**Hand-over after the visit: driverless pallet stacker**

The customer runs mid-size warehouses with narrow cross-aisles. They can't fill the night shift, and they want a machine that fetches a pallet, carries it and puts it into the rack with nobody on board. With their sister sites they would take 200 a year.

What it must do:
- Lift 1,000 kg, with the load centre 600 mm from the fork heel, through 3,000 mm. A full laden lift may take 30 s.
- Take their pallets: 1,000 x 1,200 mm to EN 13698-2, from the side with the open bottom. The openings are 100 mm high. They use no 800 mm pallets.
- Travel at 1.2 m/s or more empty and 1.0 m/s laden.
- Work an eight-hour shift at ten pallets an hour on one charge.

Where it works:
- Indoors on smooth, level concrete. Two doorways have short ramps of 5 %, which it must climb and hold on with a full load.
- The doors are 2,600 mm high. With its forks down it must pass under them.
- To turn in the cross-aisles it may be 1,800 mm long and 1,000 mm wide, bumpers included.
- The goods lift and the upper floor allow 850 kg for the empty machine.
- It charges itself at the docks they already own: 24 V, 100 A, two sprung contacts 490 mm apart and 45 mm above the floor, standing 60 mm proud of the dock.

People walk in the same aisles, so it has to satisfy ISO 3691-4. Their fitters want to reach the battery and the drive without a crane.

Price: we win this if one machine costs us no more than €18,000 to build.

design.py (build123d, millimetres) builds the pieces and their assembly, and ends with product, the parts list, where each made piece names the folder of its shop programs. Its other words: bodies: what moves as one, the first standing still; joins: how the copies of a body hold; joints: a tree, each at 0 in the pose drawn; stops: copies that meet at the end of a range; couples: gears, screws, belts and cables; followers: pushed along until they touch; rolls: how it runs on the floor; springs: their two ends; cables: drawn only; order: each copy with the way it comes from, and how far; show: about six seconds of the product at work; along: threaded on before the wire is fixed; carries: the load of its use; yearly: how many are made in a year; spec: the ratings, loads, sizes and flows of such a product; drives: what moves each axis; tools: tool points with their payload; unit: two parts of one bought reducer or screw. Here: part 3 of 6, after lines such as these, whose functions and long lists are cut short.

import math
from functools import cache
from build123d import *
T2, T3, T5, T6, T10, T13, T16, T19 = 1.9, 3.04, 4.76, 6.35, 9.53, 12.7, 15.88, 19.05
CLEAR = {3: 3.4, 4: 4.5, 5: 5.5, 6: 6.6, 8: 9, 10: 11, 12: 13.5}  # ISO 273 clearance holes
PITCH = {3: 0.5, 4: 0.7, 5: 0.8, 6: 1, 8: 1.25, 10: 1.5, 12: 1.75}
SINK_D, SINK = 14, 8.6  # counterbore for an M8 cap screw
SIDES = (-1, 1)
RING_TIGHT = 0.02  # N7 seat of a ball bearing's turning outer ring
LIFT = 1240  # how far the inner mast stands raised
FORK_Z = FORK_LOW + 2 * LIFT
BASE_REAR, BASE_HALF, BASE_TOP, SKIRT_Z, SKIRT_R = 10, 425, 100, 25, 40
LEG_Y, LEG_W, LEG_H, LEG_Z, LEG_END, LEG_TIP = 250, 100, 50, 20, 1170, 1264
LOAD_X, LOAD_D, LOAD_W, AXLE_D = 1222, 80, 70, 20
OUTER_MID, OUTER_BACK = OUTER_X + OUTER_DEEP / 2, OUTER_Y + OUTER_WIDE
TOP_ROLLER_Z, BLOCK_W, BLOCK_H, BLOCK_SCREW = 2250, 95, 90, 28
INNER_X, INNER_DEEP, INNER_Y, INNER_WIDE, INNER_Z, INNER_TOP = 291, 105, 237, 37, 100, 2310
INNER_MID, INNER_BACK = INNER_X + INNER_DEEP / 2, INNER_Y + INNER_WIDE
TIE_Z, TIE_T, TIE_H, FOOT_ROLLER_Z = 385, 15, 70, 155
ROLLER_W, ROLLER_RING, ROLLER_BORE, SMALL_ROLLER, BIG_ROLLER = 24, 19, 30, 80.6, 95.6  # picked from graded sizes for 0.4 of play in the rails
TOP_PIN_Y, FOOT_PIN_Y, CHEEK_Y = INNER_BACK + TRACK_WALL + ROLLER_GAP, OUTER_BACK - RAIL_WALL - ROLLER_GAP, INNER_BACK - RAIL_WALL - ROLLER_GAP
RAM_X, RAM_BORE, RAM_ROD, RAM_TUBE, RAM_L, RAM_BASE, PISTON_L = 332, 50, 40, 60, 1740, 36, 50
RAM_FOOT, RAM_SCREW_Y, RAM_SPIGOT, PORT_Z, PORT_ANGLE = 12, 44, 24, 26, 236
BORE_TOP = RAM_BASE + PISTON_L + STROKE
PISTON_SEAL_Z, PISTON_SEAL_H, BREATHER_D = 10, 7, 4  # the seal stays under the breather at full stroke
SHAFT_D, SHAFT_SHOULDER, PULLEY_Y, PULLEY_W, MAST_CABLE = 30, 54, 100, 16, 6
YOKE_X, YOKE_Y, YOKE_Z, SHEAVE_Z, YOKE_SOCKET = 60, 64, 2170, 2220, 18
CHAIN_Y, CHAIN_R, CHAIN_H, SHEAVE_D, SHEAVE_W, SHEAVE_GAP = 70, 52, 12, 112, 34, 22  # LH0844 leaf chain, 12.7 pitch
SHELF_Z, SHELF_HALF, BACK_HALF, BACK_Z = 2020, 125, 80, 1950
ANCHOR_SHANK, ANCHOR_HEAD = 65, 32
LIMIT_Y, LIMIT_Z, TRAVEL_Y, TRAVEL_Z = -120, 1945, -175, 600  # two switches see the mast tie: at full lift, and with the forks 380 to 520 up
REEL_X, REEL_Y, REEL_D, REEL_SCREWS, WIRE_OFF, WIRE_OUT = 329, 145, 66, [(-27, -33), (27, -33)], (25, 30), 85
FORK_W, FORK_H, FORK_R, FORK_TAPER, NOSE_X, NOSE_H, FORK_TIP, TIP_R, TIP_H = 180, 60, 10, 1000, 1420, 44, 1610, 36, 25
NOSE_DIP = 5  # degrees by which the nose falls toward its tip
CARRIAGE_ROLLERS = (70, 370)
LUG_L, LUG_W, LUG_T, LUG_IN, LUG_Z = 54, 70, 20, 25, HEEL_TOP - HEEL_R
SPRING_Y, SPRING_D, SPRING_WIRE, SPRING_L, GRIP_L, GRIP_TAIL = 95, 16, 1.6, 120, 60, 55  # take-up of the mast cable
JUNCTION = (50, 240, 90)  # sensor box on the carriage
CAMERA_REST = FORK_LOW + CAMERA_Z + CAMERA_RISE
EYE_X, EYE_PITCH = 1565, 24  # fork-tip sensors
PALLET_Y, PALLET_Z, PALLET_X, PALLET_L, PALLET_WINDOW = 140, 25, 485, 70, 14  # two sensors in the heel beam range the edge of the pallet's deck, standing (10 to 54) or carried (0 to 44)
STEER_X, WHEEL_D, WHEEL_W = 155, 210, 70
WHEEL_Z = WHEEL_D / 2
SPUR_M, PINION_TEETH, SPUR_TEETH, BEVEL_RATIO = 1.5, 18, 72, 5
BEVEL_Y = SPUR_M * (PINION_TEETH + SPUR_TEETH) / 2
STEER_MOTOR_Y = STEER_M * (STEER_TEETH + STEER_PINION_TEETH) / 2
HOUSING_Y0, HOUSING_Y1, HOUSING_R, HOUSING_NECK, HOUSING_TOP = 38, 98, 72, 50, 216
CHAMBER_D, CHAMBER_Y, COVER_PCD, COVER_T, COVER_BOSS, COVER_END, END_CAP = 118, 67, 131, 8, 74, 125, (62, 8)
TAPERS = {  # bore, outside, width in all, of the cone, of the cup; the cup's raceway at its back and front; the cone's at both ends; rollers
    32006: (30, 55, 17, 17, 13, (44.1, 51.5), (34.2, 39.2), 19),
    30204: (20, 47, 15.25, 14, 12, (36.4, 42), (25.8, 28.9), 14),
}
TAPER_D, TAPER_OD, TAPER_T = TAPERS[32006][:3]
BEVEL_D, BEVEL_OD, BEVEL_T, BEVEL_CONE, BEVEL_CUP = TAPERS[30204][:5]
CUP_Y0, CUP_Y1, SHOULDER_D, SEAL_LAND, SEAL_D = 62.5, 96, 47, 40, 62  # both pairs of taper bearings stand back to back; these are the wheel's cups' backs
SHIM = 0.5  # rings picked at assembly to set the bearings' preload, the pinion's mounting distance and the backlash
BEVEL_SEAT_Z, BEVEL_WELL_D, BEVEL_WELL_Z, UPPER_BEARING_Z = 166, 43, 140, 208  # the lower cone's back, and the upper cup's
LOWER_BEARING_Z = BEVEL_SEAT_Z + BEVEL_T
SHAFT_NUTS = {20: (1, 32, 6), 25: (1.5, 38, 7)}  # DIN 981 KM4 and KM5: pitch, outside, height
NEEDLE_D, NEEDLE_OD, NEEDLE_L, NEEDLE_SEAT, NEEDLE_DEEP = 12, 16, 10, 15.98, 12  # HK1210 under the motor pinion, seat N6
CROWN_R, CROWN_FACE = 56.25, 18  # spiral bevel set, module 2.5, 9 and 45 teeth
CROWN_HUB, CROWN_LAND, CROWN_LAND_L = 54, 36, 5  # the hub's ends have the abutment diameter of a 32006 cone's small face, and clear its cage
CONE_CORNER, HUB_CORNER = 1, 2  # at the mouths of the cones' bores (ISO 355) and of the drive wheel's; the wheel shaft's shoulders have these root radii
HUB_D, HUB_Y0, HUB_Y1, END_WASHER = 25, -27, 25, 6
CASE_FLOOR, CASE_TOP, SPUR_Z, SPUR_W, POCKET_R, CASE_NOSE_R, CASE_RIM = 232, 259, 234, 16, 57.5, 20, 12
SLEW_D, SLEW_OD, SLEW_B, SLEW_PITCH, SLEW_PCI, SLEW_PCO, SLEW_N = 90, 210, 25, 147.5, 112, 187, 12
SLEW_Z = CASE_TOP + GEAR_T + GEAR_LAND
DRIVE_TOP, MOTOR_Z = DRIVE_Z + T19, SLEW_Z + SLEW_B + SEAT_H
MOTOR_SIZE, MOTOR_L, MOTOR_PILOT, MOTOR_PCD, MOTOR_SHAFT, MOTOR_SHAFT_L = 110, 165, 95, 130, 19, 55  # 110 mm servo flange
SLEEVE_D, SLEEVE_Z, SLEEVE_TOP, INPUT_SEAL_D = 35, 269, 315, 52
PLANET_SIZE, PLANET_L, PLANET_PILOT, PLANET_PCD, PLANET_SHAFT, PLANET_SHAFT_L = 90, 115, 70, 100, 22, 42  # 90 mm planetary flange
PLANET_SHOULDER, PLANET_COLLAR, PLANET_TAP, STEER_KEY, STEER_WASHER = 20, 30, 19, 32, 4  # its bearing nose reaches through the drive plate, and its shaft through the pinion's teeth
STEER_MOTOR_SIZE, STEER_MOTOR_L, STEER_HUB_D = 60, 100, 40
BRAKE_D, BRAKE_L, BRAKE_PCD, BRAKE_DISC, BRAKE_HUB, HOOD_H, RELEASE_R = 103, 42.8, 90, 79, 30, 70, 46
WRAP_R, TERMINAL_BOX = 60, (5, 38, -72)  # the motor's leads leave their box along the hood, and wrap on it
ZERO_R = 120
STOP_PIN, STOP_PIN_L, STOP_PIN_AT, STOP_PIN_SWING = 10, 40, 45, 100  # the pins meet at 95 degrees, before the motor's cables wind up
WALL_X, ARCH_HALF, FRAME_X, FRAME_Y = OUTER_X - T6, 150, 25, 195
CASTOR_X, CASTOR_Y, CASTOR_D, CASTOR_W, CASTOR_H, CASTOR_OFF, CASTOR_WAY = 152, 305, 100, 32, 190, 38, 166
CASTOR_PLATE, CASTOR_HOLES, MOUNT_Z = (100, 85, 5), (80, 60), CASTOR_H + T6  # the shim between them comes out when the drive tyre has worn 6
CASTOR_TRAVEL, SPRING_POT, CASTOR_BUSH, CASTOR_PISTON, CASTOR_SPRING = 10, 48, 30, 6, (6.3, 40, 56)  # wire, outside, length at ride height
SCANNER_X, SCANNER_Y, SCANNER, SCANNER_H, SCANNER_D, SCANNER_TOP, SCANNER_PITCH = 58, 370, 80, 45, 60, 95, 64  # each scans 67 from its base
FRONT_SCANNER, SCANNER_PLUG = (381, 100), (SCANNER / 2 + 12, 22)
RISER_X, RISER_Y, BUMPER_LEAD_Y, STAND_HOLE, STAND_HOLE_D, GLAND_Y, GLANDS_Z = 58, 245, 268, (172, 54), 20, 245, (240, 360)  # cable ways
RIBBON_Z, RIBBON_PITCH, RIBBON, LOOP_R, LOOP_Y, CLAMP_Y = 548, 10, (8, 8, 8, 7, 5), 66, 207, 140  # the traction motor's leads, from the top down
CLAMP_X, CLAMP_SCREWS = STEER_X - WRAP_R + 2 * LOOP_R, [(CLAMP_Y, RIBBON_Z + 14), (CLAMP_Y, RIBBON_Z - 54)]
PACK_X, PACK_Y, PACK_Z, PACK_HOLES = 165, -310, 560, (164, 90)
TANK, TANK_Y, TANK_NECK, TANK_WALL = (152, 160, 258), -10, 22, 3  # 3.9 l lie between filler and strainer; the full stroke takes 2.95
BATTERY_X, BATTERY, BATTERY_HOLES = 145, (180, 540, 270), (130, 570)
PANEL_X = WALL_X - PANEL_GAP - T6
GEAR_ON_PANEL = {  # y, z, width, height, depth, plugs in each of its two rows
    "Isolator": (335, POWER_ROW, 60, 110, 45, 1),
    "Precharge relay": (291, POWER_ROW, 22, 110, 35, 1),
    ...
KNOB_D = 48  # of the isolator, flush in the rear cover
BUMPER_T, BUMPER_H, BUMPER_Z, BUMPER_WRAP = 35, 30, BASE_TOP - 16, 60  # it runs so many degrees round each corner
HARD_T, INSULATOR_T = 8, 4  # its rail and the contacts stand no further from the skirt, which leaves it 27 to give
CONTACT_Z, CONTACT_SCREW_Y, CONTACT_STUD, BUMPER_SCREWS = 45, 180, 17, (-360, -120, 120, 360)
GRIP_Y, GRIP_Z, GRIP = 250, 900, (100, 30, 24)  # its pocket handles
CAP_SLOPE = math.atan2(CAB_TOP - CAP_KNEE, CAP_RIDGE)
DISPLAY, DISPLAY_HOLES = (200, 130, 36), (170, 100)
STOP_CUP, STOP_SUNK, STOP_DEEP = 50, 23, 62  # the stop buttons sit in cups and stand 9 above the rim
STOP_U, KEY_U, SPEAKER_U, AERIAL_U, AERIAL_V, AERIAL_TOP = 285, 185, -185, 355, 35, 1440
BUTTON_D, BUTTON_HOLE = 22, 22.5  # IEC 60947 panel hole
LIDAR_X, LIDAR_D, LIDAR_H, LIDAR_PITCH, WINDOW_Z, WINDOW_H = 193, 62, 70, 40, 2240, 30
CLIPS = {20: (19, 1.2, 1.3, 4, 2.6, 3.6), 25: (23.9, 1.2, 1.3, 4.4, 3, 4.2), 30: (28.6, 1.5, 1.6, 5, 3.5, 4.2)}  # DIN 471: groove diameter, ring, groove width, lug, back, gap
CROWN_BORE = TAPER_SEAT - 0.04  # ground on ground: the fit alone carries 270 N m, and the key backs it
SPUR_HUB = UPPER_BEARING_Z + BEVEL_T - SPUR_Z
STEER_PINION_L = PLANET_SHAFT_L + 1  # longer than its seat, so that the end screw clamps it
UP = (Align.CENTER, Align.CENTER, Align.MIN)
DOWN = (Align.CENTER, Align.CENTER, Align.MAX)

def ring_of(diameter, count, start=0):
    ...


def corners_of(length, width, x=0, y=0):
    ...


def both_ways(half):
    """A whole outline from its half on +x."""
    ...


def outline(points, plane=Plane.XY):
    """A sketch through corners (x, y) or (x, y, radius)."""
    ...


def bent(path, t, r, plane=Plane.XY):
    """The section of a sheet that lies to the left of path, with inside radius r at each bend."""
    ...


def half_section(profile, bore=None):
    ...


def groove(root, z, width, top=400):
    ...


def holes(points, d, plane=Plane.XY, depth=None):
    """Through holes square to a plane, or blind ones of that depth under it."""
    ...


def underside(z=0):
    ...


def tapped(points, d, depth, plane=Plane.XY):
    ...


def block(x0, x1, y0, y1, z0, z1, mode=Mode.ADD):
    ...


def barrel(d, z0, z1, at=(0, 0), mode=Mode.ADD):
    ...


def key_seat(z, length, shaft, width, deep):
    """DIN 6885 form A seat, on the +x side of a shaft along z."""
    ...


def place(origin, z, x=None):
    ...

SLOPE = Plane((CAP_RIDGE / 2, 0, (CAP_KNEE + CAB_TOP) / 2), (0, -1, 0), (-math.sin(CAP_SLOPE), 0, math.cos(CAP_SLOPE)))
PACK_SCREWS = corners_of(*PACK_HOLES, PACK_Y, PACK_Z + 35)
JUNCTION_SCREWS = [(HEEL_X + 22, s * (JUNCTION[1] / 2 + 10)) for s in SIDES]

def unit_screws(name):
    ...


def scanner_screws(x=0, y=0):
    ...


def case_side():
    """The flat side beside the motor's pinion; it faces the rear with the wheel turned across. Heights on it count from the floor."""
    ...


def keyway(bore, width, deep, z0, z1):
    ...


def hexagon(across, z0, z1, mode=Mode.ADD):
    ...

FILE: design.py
def make_shaft_nut(d):
    _, outside, height = SHAFT_NUTS[d]
    with BuildPart() as nut:  # DIN 981
        revolve(half_section([(outside, 0), (outside, height, 1.5)], [(d, 0), (d, height)]), Axis.Z)
        with PolarLocations(outside / 2, 4):
            Box(4, d / 5, height, align=UP, mode=Mode.SUBTRACT)
    return nut.part


def make_fork_buffer():
    """The lowered fork comes down on it if the chains are slack."""
    with BuildPart() as buffer:
        revolve(half_section([(6, -15, 0.6), (6, 0), (20, 0), (18, 10, 1.5)]), Axis.Z)
    return buffer.part


def make_cover_grip():
    """A pocket with a flange on z = 0, and two barbs that catch behind the sheet"""
    long, high, deep = GRIP
    with BuildPart() as grip:
        with BuildSketch():
            RectangleRounded(long + 10, high + 10, 6)
        extrude(amount=1.5)
        for wall, top, mode in ((0, 0, Mode.ADD), (1.5, 1.5, Mode.SUBTRACT)):
            with BuildSketch(Plane.XY.offset(wall - deep)) as pocket:
                RectangleRounded(long - 2 * wall, high - 2 * wall, 3 - wall)
            extrude(pocket.sketch, deep - wall + top, mode=mode)
        for side in SIDES:
            extrude(outline([(side * high / 2, -T2 - 0.1), (side * (high / 2 + 0.8), -T2 - 0.1), (side * high / 2, -T2 - 5)], Plane.YZ), 12, both=True)
    return grip.part


def make_tube(bore, outside, length):
    with BuildPart() as tube:
        barrel(outside, 0, length)
        Hole(bore / 2)
    return tube.part


def make_dowel(d, length):
    with BuildPart() as dowel:  # m6
        revolve(half_section([(d + 0.012, 0, 0.1 * d), (d + 0.012, length, 0.1 * d)]), Axis.Z)
    return dowel.part


def make_spring_pin():
    with BuildPart() as pin:  # ISO 8752, as fitted; it is 10.8 across when free
        revolve(half_section([(STOP_PIN, 0, 1), (STOP_PIN, STOP_PIN_L, 1)], [(STOP_PIN - 4, 0), (STOP_PIN - 4, STOP_PIN_L)]), Axis.Z)
        block(-0.6, 0.6, -STOP_PIN, 0, 0, STOP_PIN_L, Mode.SUBTRACT)
    return pin.part


def make_standoff(d, across, length, stud):
    relief = 1.5 * PITCH[d]
    with BuildPart() as post:
        barrel(1.18 * across, 0, length)
        chamfer(post.edges().filter_by(GeomType.CIRCLE), 0.08 * across)
        with BuildSketch():
            RegularPolygon(across / 2, 6, major_radius=False, rotation=30)
        extrude(amount=length, mode=Mode.INTERSECT)
        barrel(d, length - 2 * d, length, mode=Mode.SUBTRACT)
        barrel(d - 1.3 * PITCH[d], -relief, 0)
        barrel(d, -stud, -relief)
        chamfer(post.edges().group_by(Axis.Z)[0], 0.6 * PITCH[d])
    return post.part


@cache
def make_circlip(shaft):
    root, thick, _, lug, back, gap = CLIPS[shaft]
    inner, across = root / 2, gap / 2 + 2
    with BuildPart() as ring:  # DIN 471
        with BuildSketch() as flat:
            with Locations((0, 0.2 * back)):
                Circle(inner + 0.8 * back)
            with Locations((-across, -0.6 * inner), (across, -0.6 * inner)):
                Rectangle(4, inner + lug, align=(Align.CENTER, Align.MAX))
            Circle(inner + lug, mode=Mode.INTERSECT)
            Circle(inner, mode=Mode.SUBTRACT)
            Rectangle(gap, inner + 2 * lug, align=(Align.CENTER, Align.MAX), mode=Mode.SUBTRACT)
            fillet(flat.vertices(), 0.15 * back)
            with Locations(*[(s * across, -math.sqrt((inner + lug - 2) ** 2 - across**2)) for s in SIDES]):
                Circle(1, mode=Mode.SUBTRACT)
        extrude(amount=thick)
    return ring.part


@cache
def make_key(width, height, length):
    with BuildPart() as key:  # DIN 6885 form A
        with BuildSketch():
            SlotOverall(length, width)
        extrude(amount=height)
        chamfer(key.faces().filter_by(Axis.Z).edges(), 0.3)
    return key.part


def ball_row(pitch, z, d, mode):
    with Locations((0, 0, z)):
        Torus(pitch / 2, d / 2, mode=mode)


@cache
def make_inner_ring(bore, shoulder, outside, width):
    """Of a sealed ball bearing or mast roller; its row of balls is drawn as one bead"""
    with BuildPart() as ring:
        revolve(half_section([(shoulder, 0), (shoulder, width)], [(bore, 0, 0.5), (bore, width, 0.5)]), Axis.Z)
        ball_row(shoulder + 0.4 * width, width / 2, 0.54 * width, Mode.ADD)
    return ring.part


@cache
def make_outer_ring(bore, shoulder, outside, width, rim=None):
    """With its two seals; a mast roller's rim is wider than its inner ring."""
    seal, rim = shoulder + 0.8 * width, rim or width
    with BuildPart() as ring:
        revolve(half_section([(outside, 0, 0.04 * rim), (outside, rim, 0.04 * rim)], [(seal, 0), (seal, 0.5), (shoulder + 0.2, 0.5), (shoulder + 0.2, width - 0.5), (seal, width - 0.5), (seal, rim)]), Axis.Z)
        ball_row(shoulder + 0.4 * width, width / 2, 0.54 * width + 0.1, Mode.SUBTRACT)
    return ring.part


B6204, B6205, MAST_BEARING = (20, 28.6, 47, 14), (25, 33.6, 52, 15), (ROLLER_BORE, 42, 0, ROLLER_RING)


@cache
def make_taper_cup(size):
    """Its back lies on z = 0."""
    _, outside, _, _, width, race, _, _ = TAPERS[size]
    with BuildPart() as cup:
        revolve(half_section([(outside, 0, 0.8), (outside, width)], [(race[0], 0), (race[1], width)]), Axis.Z)
    return cup.part


@cache
def make_taper_cone(size):
    """With its rollers, as it stands in the cup."""
    bore, _, back, width, cup, race, (small, large), count = TAPERS[size]
    front, low, high = back - width, back - 0.87 * width, back - 0.19 * width
    outer = lambda z: race[0] + (race[1] - race[0]) * z / cup
    ends = [Vector((outer(z) + d) / 4 - 0.16, 0, z) for z, d in ((low, small), (high, large))]
    with BuildPart() as cone:
        revolve(half_section([(small + 1.3, front), (small + 1.3, low), (small, low), (large, high), (large + 4, high), (large + 4, back)], [(bore, front), (bore, back, CONE_CORNER)]), Axis.Z)
        with Locations(*[Rot(0, 0, 360 * k / count) * place((ends[0] + ends[1]) / 2, tuple((ends[1] - ends[0]).normalized()), (0, 1, 0)) for k in range(count)]):
            Cone((outer(low) - small) / 4, (outer(high) - large) / 4, 0.64 * width)
    return cone.part


def make_needle_bearing():
    with BuildPart() as bearing:  # cup and needles as one piece
        revolve(half_section([(NEEDLE_OD, 0, 0.3), (NEEDLE_OD, NEEDLE_L, 0.3)], [(NEEDLE_D, 0, 0.3), (NEEDLE_D, NEEDLE_L, 0.3)]), Axis.Z)
    return bearing.part


def make_end_cap():
    d, deep = END_CAP
    with BuildPart() as cap:  # its rubber shell is pressed in
        revolve(half_section([(d + 0.04, -deep, 0.6), (d + 0.04, 0, 0.4)], [(d - 4, -deep), (d - 4, -1.5)]), Axis.Z)
    return cap.part


def make_oil_seal(shaft, outside):
    r, big = shaft / 2, outside / 2 + 0.02  # its rubber shell is pressed in
    with BuildPart() as seal:  # DIN 3760 form A, 7 wide
        revolve(outline([(r + 1.5, 0), (big - 0.5, 0), (big, 0.7), (big, 7), (big - 2, 7), (big - 2, 2), (r + 2.4, 2), (r + 2.4, 6.6), (r + 1.5, 6.6), (r, 5), (r + 1.4, 2)], Plane.XZ), Axis.Z)
    return seal.part


def make_o_ring():
    with BuildPart() as ring:
        Torus(58, 1)
    return ring.part


def make_oil_plug():
    with BuildPart() as plug:  # DIN 908 M10 x 1
        revolve(half_section([(10, -8, 0.6), (10, 0), (14, 0), (14, 3, 0.4)]), Axis.Z)
        hexagon(5, -2, 3, Mode.SUBTRACT)
    return plug.part


def make_vent_plug():
    with BuildPart() as plug:  # M8 x 1; its filter isn't drawn
        revolve(half_section([(8, -8, 0.6), (8, 0), (12, 0), (12, 3, 0.4)]), Axis.Z)
        hexagon(4, -1, 3, Mode.SUBTRACT)
        Hole(1)
    return plug.part


def make_grommet(hole, bore):
    flange = 2 * hole - bore
    with BuildPart() as grommet:  # for a 2 mm panel, whose middle lies on z = 0
        revolve(half_section([(flange, -3, 0.6), (flange, -1), (hole, -1), (hole, 1), (flange, 1), (flange, 3, 0.6)], [(bore, -3, 0.4), (bore, 3, 0.4)]), Axis.Z)
    return grommet.part


def make_gland():
    with BuildPart() as gland:  # M12 x 1.5
        barrel(12, -8, 6)
        hexagon(15, 0, 3.5)
        revolve(half_section([(16.7, 5.5), (16.7, 22, 2.4)]), Axis.Z)
        Hole(MAST_CABLE / 2 + 0.1)
    return gland.part


# ================================================================ Bought drive parts
def make_slew_outer_ring():
    p, h, c = SLEW_PITCH / 2 + 0.25, 7, SLEW_B / 2
    with BuildPart() as ring:  # its counterbores face down
        revolve(outline([(p, 0), (SLEW_OD / 2, 0), (SLEW_OD / 2, SLEW_B), (p, SLEW_B), (p, c + h), (p + h, c), (p, c - h)], Plane.XZ), Axis.Z)
        chamfer(ring.edges().filter_by(GeomType.CIRCLE).group_by(SortBy.RADIUS)[-1], 1)
        holes(ring_of(SLEW_PCO, SLEW_N), CLEAR[8])
        holes(ring_of(SLEW_PCO, SLEW_N), SINK_D, Plane.XY.offset(SINK), SINK)
    return ring.part


def make_slew_inner_ring():
    p, h, c = SLEW_PITCH / 2, 7, SLEW_B / 2
    with BuildPart() as ring:  # the row of crossed rollers is drawn as one ridge
        revolve(outline([(SLEW_D / 2, 0), (p - 0.25, 0), (p - 0.25, c - h), (p + 0.15, c - h), (p + 0.15 + h, c), (p + 0.15, c + h), (p - 0.25, c + h), (p - 0.25, SLEW_B), (SLEW_D / 2, SLEW_B)], Plane.XZ), Axis.Z)
        holes(ring_of(SLEW_PCI, SLEW_N), CLEAR[8])
    return ring.part


def make_wheel_centre():
    half = WHEEL_W / 2
    with BuildPart() as centre:
        revolve(outline([(HUB_D / 2, HUB_Y0), (28, HUB_Y0), (30, -8, 5), (74, -8, 5), (76, -half), (85, -half), (85, half), (76, half), (74, 8, 5), (30, 8, 5), (28, HUB_Y1),
                         (HUB_D / 2 + HUB_CORNER, HUB_Y1), (HUB_D / 2, HUB_Y1 - HUB_CORNER)], Plane.XZ), Axis.Z)
        holes(ring_of(104, 6, 30), 24)
        keyway(HUB_D, 8, 3.3, HUB_Y0, HUB_Y1)
    return centre.part


def make_tyre():
    half = WHEEL_W / 2
    with BuildPart() as tyre:
        revolve(outline([(85, -half), (WHEEL_Z, 3 - half, 6), (WHEEL_Z, half - 3, 6), (85, half)], Plane.XZ), Axis.Z)
    return tyre.part


def bevel_face(r):
    """How far the pitch cones touch from the pinion's axis, at r from the wheel's axis."""
    return r / BEVEL_RATIO


def make_crown_wheel():
    """Its hub and a shim at each end space the two cones."""
    toe, near, far = CROWN_R - CROWN_FACE, CUP_Y0 + SHIM, CUP_Y1 - SHIM
    land, hub, step = CROWN_LAND / 2, CROWN_HUB / 2, near + CROWN_LAND_L
    with BuildPart() as wheel:  # its teeth are only hinted at
        revolve(outline([(CROWN_BORE / 2, near), (land, near), (land, step), (hub, step), (hub, 81), (toe, 81), (toe, BEVEL_Y + bevel_face(toe) + 0.2), (CROWN_R, BEVEL_Y + bevel_face(CROWN_R) + 0.2),
                         (CROWN_R, 87), (land, 91), (land, far), (CROWN_BORE / 2, far)], Plane.XZ), Axis.Z)
        with Locations(*[Rot(0, 0, 8 * k) * Pos(CROWN_R - CROWN_FACE / 2, 0, BEVEL_Y + bevel_face(CROWN_R - CROWN_FACE / 2)) * Rot(0, -11, 20) for k in range(45)]):
            Box(CROWN_FACE + 6, 2.6, 6, mode=Mode.SUBTRACT)
        keyway(TAPER_D, 8, 3.3, near, far)
    return wheel.part

def make_bevel_pinion():
    """Heights as fitted."""
    toe, heel = CROWN_R - CROWN_FACE, WHEEL_Z + CROWN_R
    with BuildPart() as pinion:
        revolve(half_section([(2 * bevel_face(toe), WHEEL_Z + toe), (2 * bevel_face(CROWN_R), heel), (2 * bevel_face(CROWN_R), heel + 1.5), (27, heel + 1.5), (27, BEVEL_SEAT_Z - SHIM), (BEVEL_D + 0.01, BEVEL_SEAT_Z - SHIM),
                              (BEVEL_D + 0.01, SPUR_Z + SPUR_HUB), (BEVEL_D, SPUR_Z + SPUR_HUB), (BEVEL_D, CASE_TOP - 2, 0.8)]), Axis.Z)
        with Locations(*[Rot(0, 0, 40 * k) * Pos(bevel_face(CROWN_R - CROWN_FACE / 2), 0, heel - CROWN_FACE / 2 - 1) * Rot(0, 11, 0) for k in range(9)]):
            Box(5, 2.4, CROWN_FACE, mode=Mode.SUBTRACT)
        key_seat(SPUR_Z + 1, 20, BEVEL_D, 6, 3.5)
    return pinion.part


def square(size, r, z0, z1):
    with BuildSketch(Plane.XY.offset(z0)) as flange:
        RectangleRounded(size, size, r)
    extrude(flange.sketch, z1 - z0)


def make_winding(outside, bore, z0, z1):
    """Stator stack with twelve slots, and the end turns of its coils."""
    end = (z1 - z0) / 7
    with BuildPart() as stator:
        revolve(half_section([(outside - 8, z0, 2), (outside - 8, z0 + end), (outside, z0 + end), (outside, z1 - end), (outside - 8, z1 - end), (outside - 8, z1, 2)], [(bore, z0), (bore, z1)]), Axis.Z)
        holes(ring_of(bore + 2, 12), bore / 10)
    return stator.part


def make_traction_housing():
    with BuildPart() as housing:
        square(MOTOR_SIZE, 8, 0, MOTOR_L)
        barrel(MOTOR_PILOT, -5, 0)
        holes(ring_of(MOTOR_PCD + 12, 4, 45), 32, Plane.XY.offset(MOTOR_L), MOTOR_L - 12)
        holes(ring_of(MOTOR_PCD, 4, 45), CLEAR[8])
        barrel(96, 16, MOTOR_L - 16, mode=Mode.SUBTRACT)
        holes([(0, 0)], 20.1)
    return housing.part


def make_traction_rotor():
    with BuildPart() as rotor:
        revolve(half_section([(MOTOR_SHAFT, -MOTOR_SHAFT_L, 1), (MOTOR_SHAFT, -5), (20, -5), (20, 16.1), (26, 16.1), (26, 40), (55, 40), (55, MOTOR_L - 40), (26, MOTOR_L - 40), (26, MOTOR_L - 16.1),
                              (20, MOTOR_L - 16.1), (20, MOTOR_L), (14, MOTOR_L), (14, MOTOR_L + BRAKE_L + 13.7)]), Axis.Z)
        key_seat(SLEEVE_TOP - MOTOR_Z - 14, 25, MOTOR_SHAFT, 6, 3.5)
    return rotor.part


def make_brake_disc():
    with BuildPart() as disc:
        revolve(half_section([(BRAKE_DISC, 0.1), (BRAKE_DISC, 7), (BRAKE_HUB, 7), (BRAKE_HUB, 20)], [(14, 0.1), (14, 20)]), Axis.Z)
    return disc.part


def make_brake_coil():
    """An inner and an outer armature plate, each with its springs and its coil in the magnet body, on three sleeves. The lever of the hand release stands out of the hood; its swing isn't drawn"""
    with BuildPart() as coil:
        revolve(half_section([(BRAKE_D, 7.1), (BRAKE_D, 14), (BRAKE_D - 5, 14), (BRAKE_D - 5, 14.6), (BRAKE_D, 14.6), (BRAKE_D, BRAKE_L, 1.5)], [(BRAKE_HUB + 4, 7.1), (BRAKE_HUB + 4, BRAKE_L)]), Axis.Z)
        groove(60, 7.1, 6.9, top=61)
        for at in ring_of(BRAKE_PCD, 3, 90):
            barrel(9, 0, 9, at)
        barrel(6, 16, HOOD_H + 4, (-RELEASE_R, 0))
        barrel(12, HOOD_H + 4, HOOD_H + 16, (-RELEASE_R, 0))
    return coil.part


def make_encoder_head(d, z):
    """A sensor board on two posts, over the magnet on the shaft's end."""
    with BuildPart() as head:
        barrel(d, z, z + 1.6)
        block(-3, 3, -3, 3, z - 1, z)
        for side in SIDES:
            barrel(5, 0, z, (side * (d / 2 - 3), 0))
    return head.part


def hood_shell(d, height):
    revolve(half_section([(d, 0), (d, height, 4)]), Axis.Z)
    barrel(d - 4, 0, height - 4, mode=Mode.SUBTRACT)


def make_traction_hood():
    """Its terminal box holds three M6 studs and two keyed plugs."""
    near, far, side = TERMINAL_BOX
    with BuildPart() as hood:
        block(near, far, side, 0, 2, HOOD_H - 8)
        hood_shell(MOTOR_SIZE, HOOD_H)
        block(-RELEASE_R - 4, 10 - RELEASE_R, -4, 4, 0, HOOD_H, Mode.SUBTRACT)
    return hood.part


def make_steering_hood():
    """With the power plug and the encoder plug."""
    with BuildPart() as hood:
        hood_shell(STEER_MOTOR_SIZE - 2, 26)
        for side in SIDES:
            barrel(18, 26, 42, (0, side * 13))
    return hood.part


def make_planet_housing():
    with BuildPart() as housing:
        square(PLANET_SIZE, 8, 0, 10)
        barrel(PLANET_PILOT, 1 - PLANET_SHOULDER, 0)
        barrel(80, 10, PLANET_L - 20)
        square(STEER_MOTOR_SIZE, 5, PLANET_L - 20, PLANET_L)
        holes(ring_of(PLANET_PCD, 4, 45), CLEAR[6], Plane.XY.offset(10), 10)
        barrel(66, 20, PLANET_L - 30, mode=Mode.SUBTRACT)
        barrel(PLANET_COLLAR + 0.1, -PLANET_SHOULDER, 20, mode=Mode.SUBTRACT)
        holes([(0, 0)], 12.1)
    return housing.part


def make_planet_carrier():
    """Output shaft with its DIN 332 centre thread, carrier and planets."""
    end = -PLANET_SHOULDER - PLANET_SHAFT_L
    with BuildPart() as carrier:
        revolve(half_section([(PLANET_SHAFT, end, 0.8), (PLANET_SHAFT, -PLANET_SHOULDER), (PLANET_COLLAR, -PLANET_SHOULDER), (PLANET_COLLAR, 20.1), (62, 20.1), (62, 45)]), Axis.Z)
        for at in ring_of(39, 3):
            barrel(26, 45, PLANET_L - 30.1, at)
        key_seat(end + PLANET_SHAFT_L / 2, STEER_KEY, PLANET_SHAFT, 6, 3.5)
        tapped([(0, 0)], 8, PLANET_TAP, underside(end))
    return carrier.part


def make_steering_housing():
    with BuildPart() as housing:
        square(STEER_MOTOR_SIZE, 6, 0, STEER_MOTOR_L)
        barrel(52, 10, STEER_MOTOR_L - 10, mode=Mode.SUBTRACT)
        holes([(0, 0)], 12.1)
    return housing.part


def make_steering_rotor():
    """With the sun pinion on its lower end."""
    with BuildPart() as rotor:
        revolve(half_section([(12, 46 - PLANET_L), (12, 10.1), (16, 10.1), (16, 24), (29, 24), (29, STEER_MOTOR_L - 24), (16, STEER_MOTOR_L - 24), (16, STEER_MOTOR_L - 10.1), (12, STEER_MOTOR_L - 10.1), (12, STEER_MOTOR_L + 10)]), Axis.Z)
    return rotor.part


def make_load_roller():
    half, seat = LOAD_W / 2, B6204[2] - RING_TIGHT
    with BuildPart() as roller:
        revolve(half_section([(LOAD_D, -half, 3), (LOAD_D, half, 3)], [(seat, -half, 0.5), (seat, 14 - half), (41, 14 - half), (41, half - 14), (seat, half - 14), (seat, half, 0.5)]), Axis.Z)
    return roller.part


CASTOR_AXLE = Plane((-CASTOR_OFF, 0, CASTOR_D / 2 - CASTOR_H), (1, 0, 0), (0, 1, 0))


def make_castor_plate():
    """With the stem's bush below, and the spring's pot above."""
    length, width, thick = CASTOR_PLATE
    _, outside, fitted = CASTOR_SPRING
    lid = CASTOR_TRAVEL + CASTOR_PISTON + fitted
    with BuildPart() as plate:
        with BuildSketch():
            RectangleRounded(length, width, 7.5)
        extrude(amount=-thick)
        holes(corners_of(*CASTOR_HOLES), CLEAR[8])
        revolve(half_section([(40, -CASTOR_BUSH, 1), (40, -thick), (SPRING_POT, -thick), (SPRING_POT, lid + 5, 2)]), Axis.Z)
        barrel(outside + 1, 0, lid, mode=Mode.SUBTRACT)
        barrel(25.1, -CASTOR_BUSH, 0, mode=Mode.SUBTRACT)
    return plate.part


def make_castor_stem():
    """King pin, upper race, stem and spring seat; the race and the seat end its travel."""
    race, seat = -CASTOR_BUSH - CASTOR_TRAVEL, CASTOR_SPRING[1] + 0.8
    with BuildPart() as stem:
        revolve(half_section([(12, race - 20.2), (18, race - 17.2), (12, race - 17.2), (12, race - 7.8), (58, race - 7.8), (46, race), (25, race), (25, CASTOR_TRAVEL), (seat, CASTOR_TRAVEL), (seat, CASTOR_TRAVEL + CASTOR_PISTON)]), Axis.Z)
    return stem.part


def make_castor_fork():
    crown = -CASTOR_BUSH - CASTOR_TRAVEL - 13
    with BuildPart() as fork:
        extrude(bent([(22.5, -CASTOR_H), (22.5, crown), (-22.5, crown), (-22.5, -CASTOR_H)], 4, 3.75, Plane.YZ), CASTOR_D, both=True)
        with BuildSketch(Plane.XZ):
            with Locations((-CASTOR_OFF, CASTOR_D / 2 - CASTOR_H)):
                Circle(13)
            with Locations((0, crown - 5)):
                Rectangle(64, 10)
            make_hull()
        extrude(amount=CASTOR_D, both=True, mode=Mode.INTERSECT)
        revolve(half_section([(64, crown), (58, crown + 5.1)]), Axis.Z)  # lower race
        holes([(0, 0)], 12.2, depth=7 - crown)
        with Locations(CASTOR_AXLE.location):
            Cylinder(5, 46)
    return fork.part


def make_castor_wheel():
    r, half = CASTOR_D / 2, CASTOR_W / 2
    with BuildPart() as wheel:
        revolve(outline(both_ways([(18.3, 5.1), (18.3, 11), (6, 11), (6, 33), (half, 33), (half, r, 5)])), Axis.X)
    return wheel.part


# ================================================================ Bought hydraulics and chain ends
ROD_L = YOKE_Z - DRIVE_TOP - RAM_BASE
PORT_WAY = Vector(math.cos(math.radians(PORT_ANGLE)), math.sin(math.radians(PORT_ANGLE)), 0)
PORT_L, ELBOW_REACH, HOSE_D, HOSE_R = 44, 256, 19, 130  # DN10 two-wire hose at its least radius
G38, STUD_L, FITTING_L = (16.66, 1.337), 9.5, 55  # G3/8 studs with a 60 degree cone, and the crimped ends on them
PUMP_SCREWS, TANK_SCREWS = corners_of(96, 96), [place((56 * x, 56 * y, -8), (x, y, 0)) for x, y in ((0, 1), (-1, 0), (0, -1))]
VALVE_AT, SENSOR_AT, SENSOR_L = place((-60, -25, 35), (-1, 0, 0), (0, -1, 0)), place((-60, 7, 14), (-1, 0, 0)), 52
ELBOW = Vector(RAM_X, 0, PACK_Z + 35) + PORT_WAY * ELBOW_REACH


def make_ram_barrel():
    """Foot flange, G3/8 port with its burst valve, honed tube and gland. The rod side is dry, and breathes rearward under the gland."""
    with BuildPart() as tube:
        revolve(half_section([(RAM_SPIGOT, -12, 1), (RAM_SPIGOT, 0), (RAM_TUBE, 0), (RAM_TUBE, RAM_L, 2)]), Axis.Z)
        with BuildSketch():
            SlotOverall(2 * RAM_SCREW_Y + 26, 30, rotation=90)
        extrude(amount=RAM_FOOT)
        holes([(0, s * RAM_SCREW_Y) for s in SIDES], CLEAR[8])
        with Locations(place((0, 0, PORT_Z), tuple(PORT_WAY), (0, 0, 1))):
            Cylinder(11, PORT_L - STUD_L - 2, align=UP)
            Cylinder(G38[0] / 2, PORT_L, align=UP)
            Cylinder(4, PORT_L, align=UP, mode=Mode.SUBTRACT)
        barrel(8, PORT_Z, RAM_BASE, mode=Mode.SUBTRACT)
        barrel(RAM_BORE, RAM_BASE, BORE_TOP, mode=Mode.SUBTRACT)
        holes([(0, BORE_TOP - BREATHER_D)], BREATHER_D, Plane((-RAM_TUBE / 2, 0, 0), (0, -1, 0), (-1, 0, 0)), RAM_TUBE / 2)
        barrel(RAM_ROD + 0.1, RAM_BASE, RAM_L, mode=Mode.SUBTRACT)
        for z in (RAM_L - 40, RAM_L - 10):
            barrel(50, z, z + 7, mode=Mode.SUBTRACT)
    return tube.part


def make_ram_rod():
    with BuildPart() as rod:
        revolve(half_section([(RAM_BORE - 0.1, 0, 1), (RAM_BORE - 0.1, PISTON_L), (RAM_ROD, PISTON_L), (RAM_ROD, ROD_L, 0.5), (RAM_SPIGOT, ROD_L), (RAM_SPIGOT, ROD_L + YOKE_SOCKET, 1)]), Axis.Z)
        groove(RAM_ROD, PISTON_SEAL_Z, PISTON_SEAL_H)
    return rod.part


def make_piston_seal():
    """A U-ring whose lips face the oil under the piston"""
    root, bore = RAM_ROD / 2, RAM_BORE / 2
    with BuildPart() as seal:
        revolve(outline([(root, 0), (root + 1.5, 0), ((root + bore) / 2, 3), (bore - 1.5, 0), (bore, 0), (bore - 0.3, PISTON_SEAL_H), (root, PISTON_SEAL_H)], Plane.XZ), Axis.Z)
    return seal.part


def make_rod_seal():
    with BuildPart() as seal:
        revolve(outline([(RAM_ROD / 2, 0), (21.5, 0), (22.5, 3), (23.5, 0), (25, 0), (25, 7), (RAM_ROD / 2 + 0.3, 7)], Plane.XZ), Axis.Z)
    return seal.part


def make_valve_block():
    """Gear pump, relief, check and lowering valves, with the pressure elbow."""
    wall, at = WALL_X - PACK_X, (ELBOW.X - PACK_X, ELBOW.Y - PACK_Y)
    with BuildPart() as body:
        block(-60, wall, -60, 60, 0, 70)
        block(wall - 10, wall, -PACK_HOLES[0] / 2 - 10, PACK_HOLES[0] / 2 + 10, 25 - PACK_HOLES[1] / 2, 45 + PACK_HOLES[1] / 2)
        holes([(y - PACK_Y, z - PACK_Z) for y, z in PACK_SCREWS], CLEAR[6], Plane.YZ)
        block(at[0] - 11, at[0] + 11, 60, at[1] + 11, 24, 46)
        barrel(G38[0], 10, 24, at)
        barrel(106, -16, 0)
        holes(PUMP_SCREWS, 6, Plane.XY.offset(70), 14)
        with Locations(*TANK_SCREWS):
            Cylinder(2.5, 14, align=DOWN, mode=Mode.SUBTRACT)
        with Locations(VALVE_AT):
            Cylinder(10, 24, align=DOWN, mode=Mode.SUBTRACT)
        with Locations(SENSOR_AT):
            Cylinder(7, 16, align=DOWN, mode=Mode.SUBTRACT)
        block(-28, 28, -24, 24, -70, 0)  # the pump and its suction strainer hang in the tank
        barrel(14, -245, -70)
        barrel(50, -270, -245)
        with Locations(place((-60, 30, 35), (-1, 0, 0))):
            Cylinder(10, 24, align=UP)
    return body.part


def make_valve_coil():
    """The knob on its end lowers the load by hand."""
    with BuildPart() as coil:
        barrel(36, 0, 48)
        barrel(20, -20, 0)
        barrel(16, 48, 60)
        block(-10, 10, 14, 34, 14, 38)
    return coil.part


def make_pressure_sensor():
    with BuildPart() as sensor:
        revolve(half_section([(14, -12, 1), (14, 0), (20, 0), (20, SENSOR_L - 12, 2), (12, SENSOR_L - 12), (12, SENSOR_L)]), Axis.Z)
        hexagon(22, 0, 9)
    return sensor.part


def make_hose_fitting():
    """Swivel nut and crimped ferrule; the nut's rim lies on z = 0."""
    with BuildPart() as fitting:
        hexagon(22, 0, 19)
        revolve(half_section([(15, 19), (15, FITTING_L - 34), (24.5, FITTING_L - 34, 1.5), (24.5, FITTING_L, 1)]), Axis.Z)
        barrel(G38[0], 0, STUD_L, mode=Mode.SUBTRACT)
        holes([(0, 0)], 8)
    return fitting.part


def make_oil_tank():
    deep, wide, high = TANK
    with BuildPart() as tank:
        for wall, mode in ((0, Mode.ADD), (TANK_WALL, Mode.SUBTRACT)):
            with BuildSketch(Plane.XY.offset(-TANK_NECK - wall)) as plan:
                with Locations((0, TANK_Y)):
                    RectangleRounded(deep - 2 * wall, wide - 2 * wall, 20 - wall)
            extrude(plan.sketch, 2 * wall - high, mode=mode)
            barrel(112 - 2 * wall, -TANK_NECK - wall, 0, mode=mode)
        block(-deep / 2 - 20, -deep / 2, 22, 46, -58, -34)  # filler elbow and breather cap
        barrel(30, -58, -20, (-deep / 2 - 20, 34))
        with Locations(*TANK_SCREWS):
            Cylinder(2.75, 10, mode=Mode.SUBTRACT)
    return tank.part


def make_pump_motor():
    with BuildPart() as motor:
        revolve(half_section([(114, 0), (114, 150), (117, 150), (117, 190, 6)]), Axis.Z)
        square(116, 10, 0, 10)
        holes(PUMP_SCREWS, CLEAR[6])
        for side in SIDES:
            barrel(14, 190, 208, (-20, side * 28))
    return motor.part


def make_chain_anchor():
    """An M12 stud with a clevis for the chain's end leaves."""
    neck = 18
    with BuildPart() as anchor:
        revolve(half_section([(12, neck - ANCHOR_SHANK, 1), (12, neck)]), Axis.Z)
        block(-8, 8, -11, 11, neck, neck + ANCHOR_HEAD)
        with Locations(Plane.XZ.location * Pos(0, neck + ANCHOR_HEAD - 8)):
            Cylinder(2.5, 27)
    return anchor.part


EYE_R, EYE_WIRE, GRIP_EYE_R, GRIP_WIRE = 7, 4, 7, 3
HOOK_R, HOOK_WIRE = (SPRING_D - SPRING_WIRE) / 2, SPRING_WIRE - 0.2
EYE_Z = EYE_R + 3
SPRING_Z = EYE_Z + EYE_R - (EYE_WIRE + HOOK_WIRE) / 2 + HOOK_R  # each hook lies in its eye
GRIP_EYE_Z = SPRING_Z + SPRING_L + HOOK_R - (HOOK_WIRE + GRIP_WIRE) / 2 + GRIP_EYE_R


def make_spring_eye():
    with BuildPart() as eye:
        revolve(half_section([(6, -12, 0.6), (6, 0), (12, 0), (8, 4)]), Axis.Z)
        with Locations(Plane.YZ.location * Pos(0, EYE_Z)):
            Torus(EYE_R, EYE_WIRE / 2)
    return eye.part


def make_cable_spring():
    """Its coils are drawn as a tube"""
    with BuildPart() as spring:
        add(make_tube(SPRING_D - 2 * SPRING_WIRE, SPRING_D, SPRING_L))
        with Locations(*[Plane.XZ.location * Pos(0, z) for z in (0, SPRING_L)]):
            Torus(HOOK_R, HOOK_WIRE / 2)
    return spring.part


def make_cable_grip():
    """A mesh sleeve on the cable, with an offset eye; the eye's centre lies on the origin."""
    with BuildPart() as grip:
        with Locations(Plane.YZ.location):
            Torus(GRIP_EYE_R, GRIP_WIRE / 2)
        barrel(GRIP_WIRE - 0.4, GRIP_EYE_R, GRIP_TAIL + 10)
        barrel(MAST_CABLE + 3, GRIP_TAIL, GRIP_TAIL + GRIP_L, (0, PULLEY_Y - SPRING_Y))
        holes([(0, PULLEY_Y - SPRING_Y)], MAST_CABLE, Plane.XY.offset(GRIP_TAIL + GRIP_L), GRIP_L)
    return grip.part


# ================================================================ Bought electrics
PLUG_H, EAR = 12, 3


def plug_places(name):
    _, _, w, h, _, count = GEAR_ON_PANEL[name]
    return {(k, row): ((k - (count - 1) / 2) * w / count, row * (h / 2 - 14)) for k in range(count) for row in SIDES}


def make_panel_unit(name):
    """A case on a mounting flange, with two rows of studs or keyed plugs; drives and computers have fins between them"""
    y, z, w, h, deep, count = GEAR_ON_PANEL[name]
    with BuildPart() as unit:
        with BuildSketch():
            RectangleRounded(w, h + 28, 4)
        extrude(amount=EAR)
        with BuildSketch():
            RectangleRounded(w, h, 5)
        extrude(amount=deep)
        holes([(a - y, b - z) for a, b in unit_screws(name)], CLEAR[5])
        for at in plug_places(name).values():
            if count < 3:
                barrel(16, deep, deep + PLUG_H, at)
            else:
                block(at[0] - 9, at[0] + 9, at[1] - 8, at[1] + 8, deep, deep + PLUG_H)
        if count < 3:  # the isolator's key, the fuse link, the contactor's coil, the resistor, the capacitors or the tilt sensor's cell
            block(-w / 6, w / 6, -22, 22, deep, deep + 20)
        else:
            with Locations((0, 0, deep)):
                with GridLocations(10, 0, w // 10 - 1, 1):
                    Box(3, h - 56, 8, align=UP)
    return unit.part


def make_isolator_handle():
    """Extension shaft and knob; the rib between its two finger pockets takes a padlock"""
    root, back = GEAR_ON_PANEL["Isolator"][4] + 20, PANEL_X - 22
    with BuildPart() as handle:
        barrel(KNOB_D, back, PANEL_X)
        barrel(KNOB_D - 4, back + 3, PANEL_X, mode=Mode.SUBTRACT)
        block(-4, 4, 1 - KNOB_D / 2, KNOB_D / 2 - 1, back, PANEL_X)
        holes([(8, PANEL_X - 8)], 7, Plane.YZ.offset(5), 10)
        block(-4, 4, -4, 4, root, back)
    return handle.part


def make_loop_clamp():
    """Holds the traction motor's leads where their loop ends; heights as fitted"""
    (_, top), (_, low) = CLAMP_SCREWS
    with BuildPart() as clamp:
        block(CLAMP_X - 8, WALL_X, CLAMP_Y - 10, CLAMP_Y + 10, low - 8, top + 8)
        holes(CLAMP_SCREWS, CLEAR[6], Plane.YZ.offset(WALL_X))
        for k, d in enumerate(RIBBON):
            holes([(CLAMP_X, RIBBON_Z - k * RIBBON_PITCH)], d, Plane.XZ.offset(-CLAMP_Y))
    return clamp.part


BATTERY_POSTS = {"plus": (-40, 235, 18), "minus": (-40, -27, 18), "charge plus": (-60, 65, 14), "charge minus": (-60, -245, 14), "bus": (-75, -130, 12)}


def make_battery():
    """Steel case with two feet, two handles and two hoisting eyes; power studs, charging studs and the manager's CAN plug on top"""
    deep, long, high = BATTERY
    with BuildPart() as pack:
        with BuildSketch():
            RectangleRounded(deep, long, 8)
        extrude(amount=high)
        block(-deep / 2 + 10, deep / 2 - 10, -BATTERY_HOLES[1] / 2 - 10, BATTERY_HOLES[1] / 2 + 10, 0, 5)
        holes(corners_of(*BATTERY_HOLES), CLEAR[6])
        for x, y, d in BATTERY_POSTS.values():
            barrel(d, high, high + 14, (x, y))
        with Locations((-deep / 2, 0, high / 2)):
            Box(3, long - 80, high - 70, mode=Mode.SUBTRACT)
        for side in SIDES:
            block(-deep / 2 - 24, 2 - deep / 2, side * 110 - 60, side * 110 + 60, 90, 102)
            block(-deep / 2 - 16, 1.5 - deep / 2, side * 110 - 50, side * 110 + 50, 90, 102, Mode.SUBTRACT)
            block(-18, 18, side * 190 - 3, side * 190 + 3, high, high + 32)
        holes([(0, high + 15)], 18, Plane.XZ)
    return pack.part


def make_scanner():
    """Two hang head down and look out through the slot over the base; the third stands between the legs, and looks under the raised forks"""
    with BuildPart() as scanner:
        square(SCANNER, 6, 0, SCANNER_H)
        revolve(half_section([(SCANNER_D, SCANNER_H), (SCANNER_D, SCANNER_H + 8), (SCANNER_D - 8, SCANNER_TOP, 3)]), Axis.Z)
        with Locations(place((0, 0, SCANNER_PLUG[1]), (0, 1, 0))):
            Cylinder(6, SCANNER_PLUG[0], align=UP)
        holes(scanner_screws(), CLEAR[4])
    return scanner.part


def make_lidar():
    with BuildPart() as lidar:
        revolve(half_section([(LIDAR_D, 0), (LIDAR_D, 36, 1), (LIDAR_D - 6, 36), (LIDAR_D - 10, LIDAR_H, 4)]), Axis.Z)
        holes([(0, s * LIDAR_PITCH / 2) for s in SIDES], 4, Plane.XY.offset(10), 10)
    return lidar.part


def make_depth_camera():
    with BuildPart() as camera:
        with BuildSketch(Plane.YZ.offset(-12)):
            with Locations((0, 12)):
                RectangleRounded(90, 24, 6)
        extrude(amount=25)
        holes([(y, 12) for y in (-30, -8, 18, 32)], 9, Plane.YZ.offset(13), 1.5)
        holes([(0, s * 22.5) for s in SIDES], 3, Plane.XY.offset(8), 8)
    return camera.part


def make_photo_eye():
    with BuildPart() as eye:
        block(-15, 20, -17, 17, 0, 14)
        holes([(s * 6, 7) for s in SIDES], 8, Plane.YZ.offset(20), 1)
        holes([(0, s * EYE_PITCH / 2) for s in SIDES], CLEAR[4])
    return eye.part


def make_junction_box():
    deep, long, high = JUNCTION
    with BuildPart() as box:
        with BuildSketch():
            RectangleRounded(deep, long, 6)
        extrude(amount=high)
        fillet(box.faces().sort_by(Axis.Z)[-1].edges(), 4)
        block(-15, 15, -long / 2 - 18, long / 2 + 18, 0, 4)
        holes([(0, y) for _, y in JUNCTION_SCREWS], CLEAR[5])
        with Locations(*[place((-deep / 2, y, z), (-1, 0, 0)) for y, z in JUNCTION_GLANDS]):
            Cylinder(6, 6, align=UP)
    return box.part


JUNCTION_GLANDS = [(PULLEY_Y + 6, 62), (-108, 24), (108, 24), (-44, 24), (-76, 24), (76, 24)]
PROX_L = 55


def make_proximity_switch():
    with BuildPart() as switch:  # M12 x 1, sensing face on z = 0
        revolve(half_section([(10.5, 0), (10.5, 4), (12, 4), (12, PROX_L, 0.5)]), Axis.Z)
    return switch.part


def make_pallet_sensor():
    with BuildPart() as sensor:  # M12 x 1, lenses on z = 0
        revolve(half_section([(10.5, 0), (10.5, 4), (12, 4), (12, PALLET_L, 0.5)]), Axis.Z)
        holes([(s * 2.4, 0) for s in SIDES], 4, underside(), 0.5)
    return sensor.part


def make_wire_encoder():
    """Foot, drum and encoder; the wire leaves upward, and the lead rearward"""
    axis = REEL_D / 2 + 5
    with BuildPart() as reel:
        block(-REEL_D / 2, REEL_D / 2, -45, 45, 0, 5)
        block(-REEL_D / 2 + 6, REEL_D / 2 - 6, -15, 45, 5, axis)
        with Locations(place((0, -15, axis), (0, 1, 0))):
            Cylinder(REEL_D / 2 - 1, 60, align=UP)
            Cylinder(20, 30, align=DOWN)
        barrel(10, axis, WIRE_OUT, WIRE_OFF)
        with Locations(place((0, 0, GLANDS_Z[1] - DRIVE_TOP), (-1, 0, 0))):
            Cylinder(5, REEL_D / 2 + 6, align=UP)
        holes(REEL_SCREWS, CLEAR[5])
    return reel.part


def make_wire_end():
    with BuildPart() as end:
        barrel(5, 0, 10)
        hexagon(8, -14, 0)
    return end.part


def make_panel_device(head, deep):
    """A 22 mm device; head is the profile of what stands on the panel, deep how far its contacts reach behind."""
    with BuildPart() as device:
        revolve(half_section([(BUTTON_D - 3, -deep, 1), (BUTTON_D - 3, -14), (BUTTON_D, -14), (BUTTON_D, 0), *head]), Axis.Z)
    return device.part


def make_stop_body():
    """Cup, flange and contact block."""
    with BuildPart() as body:
        revolve(half_section([(30, -STOP_DEEP, 1), (30, -STOP_SUNK - 3), (STOP_CUP, -STOP_SUNK - 3, 1), (STOP_CUP, 0), (STOP_CUP + 10, 0), (STOP_CUP + 10, 2, 0.8)]), Axis.Z)
        barrel(STOP_CUP - 5, -STOP_SUNK, 2, mode=Mode.SUBTRACT)
        barrel(29.5, -STOP_SUNK, 11 - STOP_SUNK)
    return body.part


def make_stop_head():
    with BuildPart() as head:
        revolve(outline([(0, 11), (9, 11), (9, 19), (20, 21), (20, 32, 6), (0, 34)], Plane.XZ), Axis.Z)
    return head.part


def make_key_switch():
    with BuildPart() as switch:
        add(make_panel_device([(29, 0), (29, 10, 1.5)], DEVICE_DEEP))
        block(-1.2, 1.2, -10, 10, 10, 28)
    return switch.part


def make_speaker():
    with BuildPart() as speaker:
        add(make_panel_device([(54, 0), (54, 10, 2)], DEVICE_DEEP))
        holes([(0, 0), *ring_of(16, 6), *ring_of(32, 12)], 4, Plane.XY.offset(10), 2)
    return speaker.part


DEVICE_DEEP, BEACON_DEEP, AERIAL_DEEP = 42, 30, 16


def make_aerial():
    """Its whip stands upright on the slope."""
    foot = SLOPE.from_local_coords((0, AERIAL_V, 12))
    with BuildPart() as aerial:
        revolve(half_section([(12, -AERIAL_DEEP), (12, 0), (20, 0), (20, 18, 4)]), Axis.Z)
        with Locations(Location((0, 0, 12), (-math.degrees(CAP_SLOPE), 0, 0))):
            Cone(6, 4, AERIAL_TOP - foot.Z, align=UP)
    return aerial.part


def make_display():
    long, high, thick = DISPLAY
    with BuildPart() as case:
        with BuildSketch():
            RectangleRounded(long, high, 10)
        extrude(amount=thick)
        chamfer(case.faces().sort_by(Axis.Z)[-1].edges(), 3)
        block(-78, 78, -45, 45, thick - 1.5, thick, Mode.SUBTRACT)
        barrel(16, -14, 0)
        holes(corners_of(*DISPLAY_HOLES), 4, Plane.XY.offset(10), 10)
    return case.part


def make_screen():
    with BuildPart() as glass:
        block(-78, 78, -45, 45, DISPLAY[2] - 1.5, DISPLAY[2])
    return glass.part


def round_the_skirt(section):
    """A section in x and z runs along the skirt's rear face, x = 0, and into both corners."""
    r = SKIRT_R + T5
    extrude(Plane.XZ * section, BASE_HALF - r, both=True)
    for side in SIDES:
        revolve(Plane.XZ.offset(side * (r - BASE_HALF)) * section, Axis((r, side * (BASE_HALF - r), 0), (0, 0, -side)), BUMPER_WRAP)


def make_bumper_rail():
    """Screwed on from inside the skirt"""
    half = BUMPER_H / 2
    with BuildPart() as rail:
        round_the_skirt(outline([(0, -half), (0, half), (-HARD_T, half), (-HARD_T, -half)]))
        holes([(y, 0) for y in BUMPER_SCREWS], 5, Plane.YZ, HARD_T)
    return rail.part


def make_bumper():
    """The hollow switch edge on that rail."""
    half = BUMPER_H / 2
    with BuildSketch() as section:
        for wall, mode in ((0, Mode.ADD), (2, Mode.SUBTRACT)):
            add(outline([(-HARD_T - wall, wall - half), (-HARD_T - wall, half - wall), (wall - BUMPER_T, half - wall - 2, 10 - wall), (wall - BUMPER_T, wall + 2 - half, 10 - wall)]), mode=mode)
    with BuildPart() as edge:
        round_the_skirt(section.sketch)
    return edge.part


def make_contact_block():
    """Insulator of the two charging contacts; its back lies on x = 0"""
    with BuildPart() as bar:
        block(-INSULATOR_T, 0, -RISER_Y - 50, RISER_Y + 50, -15, 15)
        with Locations(*[place((0, s * RISER_Y, 0), (1, 0, 0)) for s in SIDES]):
            Cylinder(8.5, T5 + 2, align=UP)
        holes([(s * RISER_Y, 0) for s in SIDES], 8, Plane.YZ)
        holes([(s * CONTACT_SCREW_Y, 0) for s in SIDES], CLEAR[5], Plane.YZ)
    return bar.part


def make_charging_contact():
    with BuildPart() as contact:
        block(-HARD_T, -INSULATOR_T, -40, 40, -11, 11)
        with Locations(place((-INSULATOR_T, 0, 0), (1, 0, 0))):
            Cylinder(4, INSULATOR_T + CONTACT_STUD, align=UP)
    return contact.part


# ================================================================ Where things stand
def on(plane, points, z=0):
    return [plane.location * Pos(*p, z) for p in points]


def across(x, y, z, side=1):
    """A place whose z points along y, to that side."""
    return place((x, y, z), (0, side, 0))


X_PLATE = lambda x: Plane.YZ.offset(x).location  # a plate drawn in y and z, from x forward
Y_PLATE = lambda y, t: Plane.XZ.offset(-y - t / 2).location  # a plate drawn in x and z, centred on y
FLIP, IN_SEAT = Rot(180, 0, 0), Rot(0, 90, 0)
MAST, FORKS = Pos(0, 0, LIFT), Pos(0, 0, FORK_Z)
STEER, BEVEL, STEER_MOTOR = Pos(STEER_X, 0, 0), Pos(STEER_X, BEVEL_Y, 0), Pos(STEER_X, STEER_MOTOR_Y, 0)
AXLE = Plane((STEER_X, 0, WHEEL_Z), (-1, 0, 0), (0, 1, 0))
CASE_SIDE = Plane(STEER * Pos(0, 0, HOUSING_TOP) * case_side().location)
MOTOR, PLANET = STEER * Pos(0, 0, MOTOR_Z), STEER_MOTOR * Pos(0, 0, DRIVE_TOP)
STEER_PINION = PLANET * Pos(0, 0, -PLANET_SHOULDER - STEER_PINION_L)
PACK = Pos(PACK_X, PACK_Y, PACK_Z)
SHEAVES = MAST * across(RAM_X, 0, SHEAVE_Z)
CASTORS = [Pos(CASTOR_X, s * CASTOR_Y, CASTOR_H) for s in SIDES]
SCANNERS = [*[Pos(SCANNER_X, s * SCANNER_Y, MOUNT_Z) * Rot(0, 0, 90 - 90 * s) * FLIP for s in SIDES], Pos(*FRONT_SCANNER, CAMERA_REST)]
LOAD_AXLES = [across(LOAD_X, s * LEG_Y, LOAD_D / 2, -s) for s in SIDES]
ROLLER_AXES = {  # the face that each pin stands on, its way, and the body that carries it
    **{f"{name} top roller": ((INNER_MID, s * TOP_PIN_Y, TOP_ROLLER_Z), -s, "chassis") for name, s in zip(("near", "far"), SIDES)},
    **{f"{name} foot roller": ((OUTER_MID, s * FOOT_PIN_Y, FOOT_ROLLER_Z + LIFT), s, "inner mast") for name, s in zip(("near", "far"), SIDES)},
    **{f"{name} {level} roller": ((INNER_MID, s * CHEEK_Y, FORK_Z + z), s, "carriage") for name, s in zip(("near", "far"), SIDES) for level, z in zip(("lower", "upper"), CARRIAGE_ROLLERS)},
}
ROLLERS = [across(*at, way) for at, way, _ in ROLLER_AXES.values()]
ANCHORS = [Pos(RAM_X - CHAIN_R, s * CHAIN_Y, SHELF_Z + T10) for s in SIDES] + [Pos(RAM_X + CHAIN_R, s * CHAIN_Y, FORK_Z + LUG_Z) for s in SIDES]
TAKE_UP = Pos(RAM_X + CHAIN_R, SPRING_Y, FORK_Z + LUG_Z)

NOSES = [FORKS * Pos(NOSE_X, s * LEG_Y, -T6) * Rot(0, NOSE_DIP, 0) for s in SIDES]
EYES = [at * Pos(EYE_X - NOSE_X, 0, 0) * FLIP for at in NOSES]
PALLET_SENSORS = [(s * PALLET_Y, FORK_Z + PALLET_Z) for s in SIDES]
PROXIES = [STEER * Pos(0, -ZERO_R, SLEW_Z), *[place((INNER_X - TIE_T - 2, y, z), (-1, 0, 0)) for y, z in ((LIMIT_Y, LIMIT_Z), (TRAVEL_Y, TRAVEL_Z))]]
WHEEL_BEARINGS = [AXLE.location * Pos(0, 0, CUP_Y0) * FLIP, AXLE.location * Pos(0, 0, CUP_Y1)]
BEVEL_BEARINGS = [BEVEL * Pos(0, 0, LOWER_BEARING_Z) * FLIP, BEVEL * Pos(0, 0, UPPER_BEARING_Z)]
FITTINGS = [place(Vector(RAM_X, 0, DRIVE_TOP + PORT_Z) + PORT_WAY * (PORT_L - STUD_L), tuple(PORT_WAY), (0, 0, 1)), Pos(ELBOW.X, ELBOW.Y, PACK_Z + 10 + STUD_L) * FLIP]
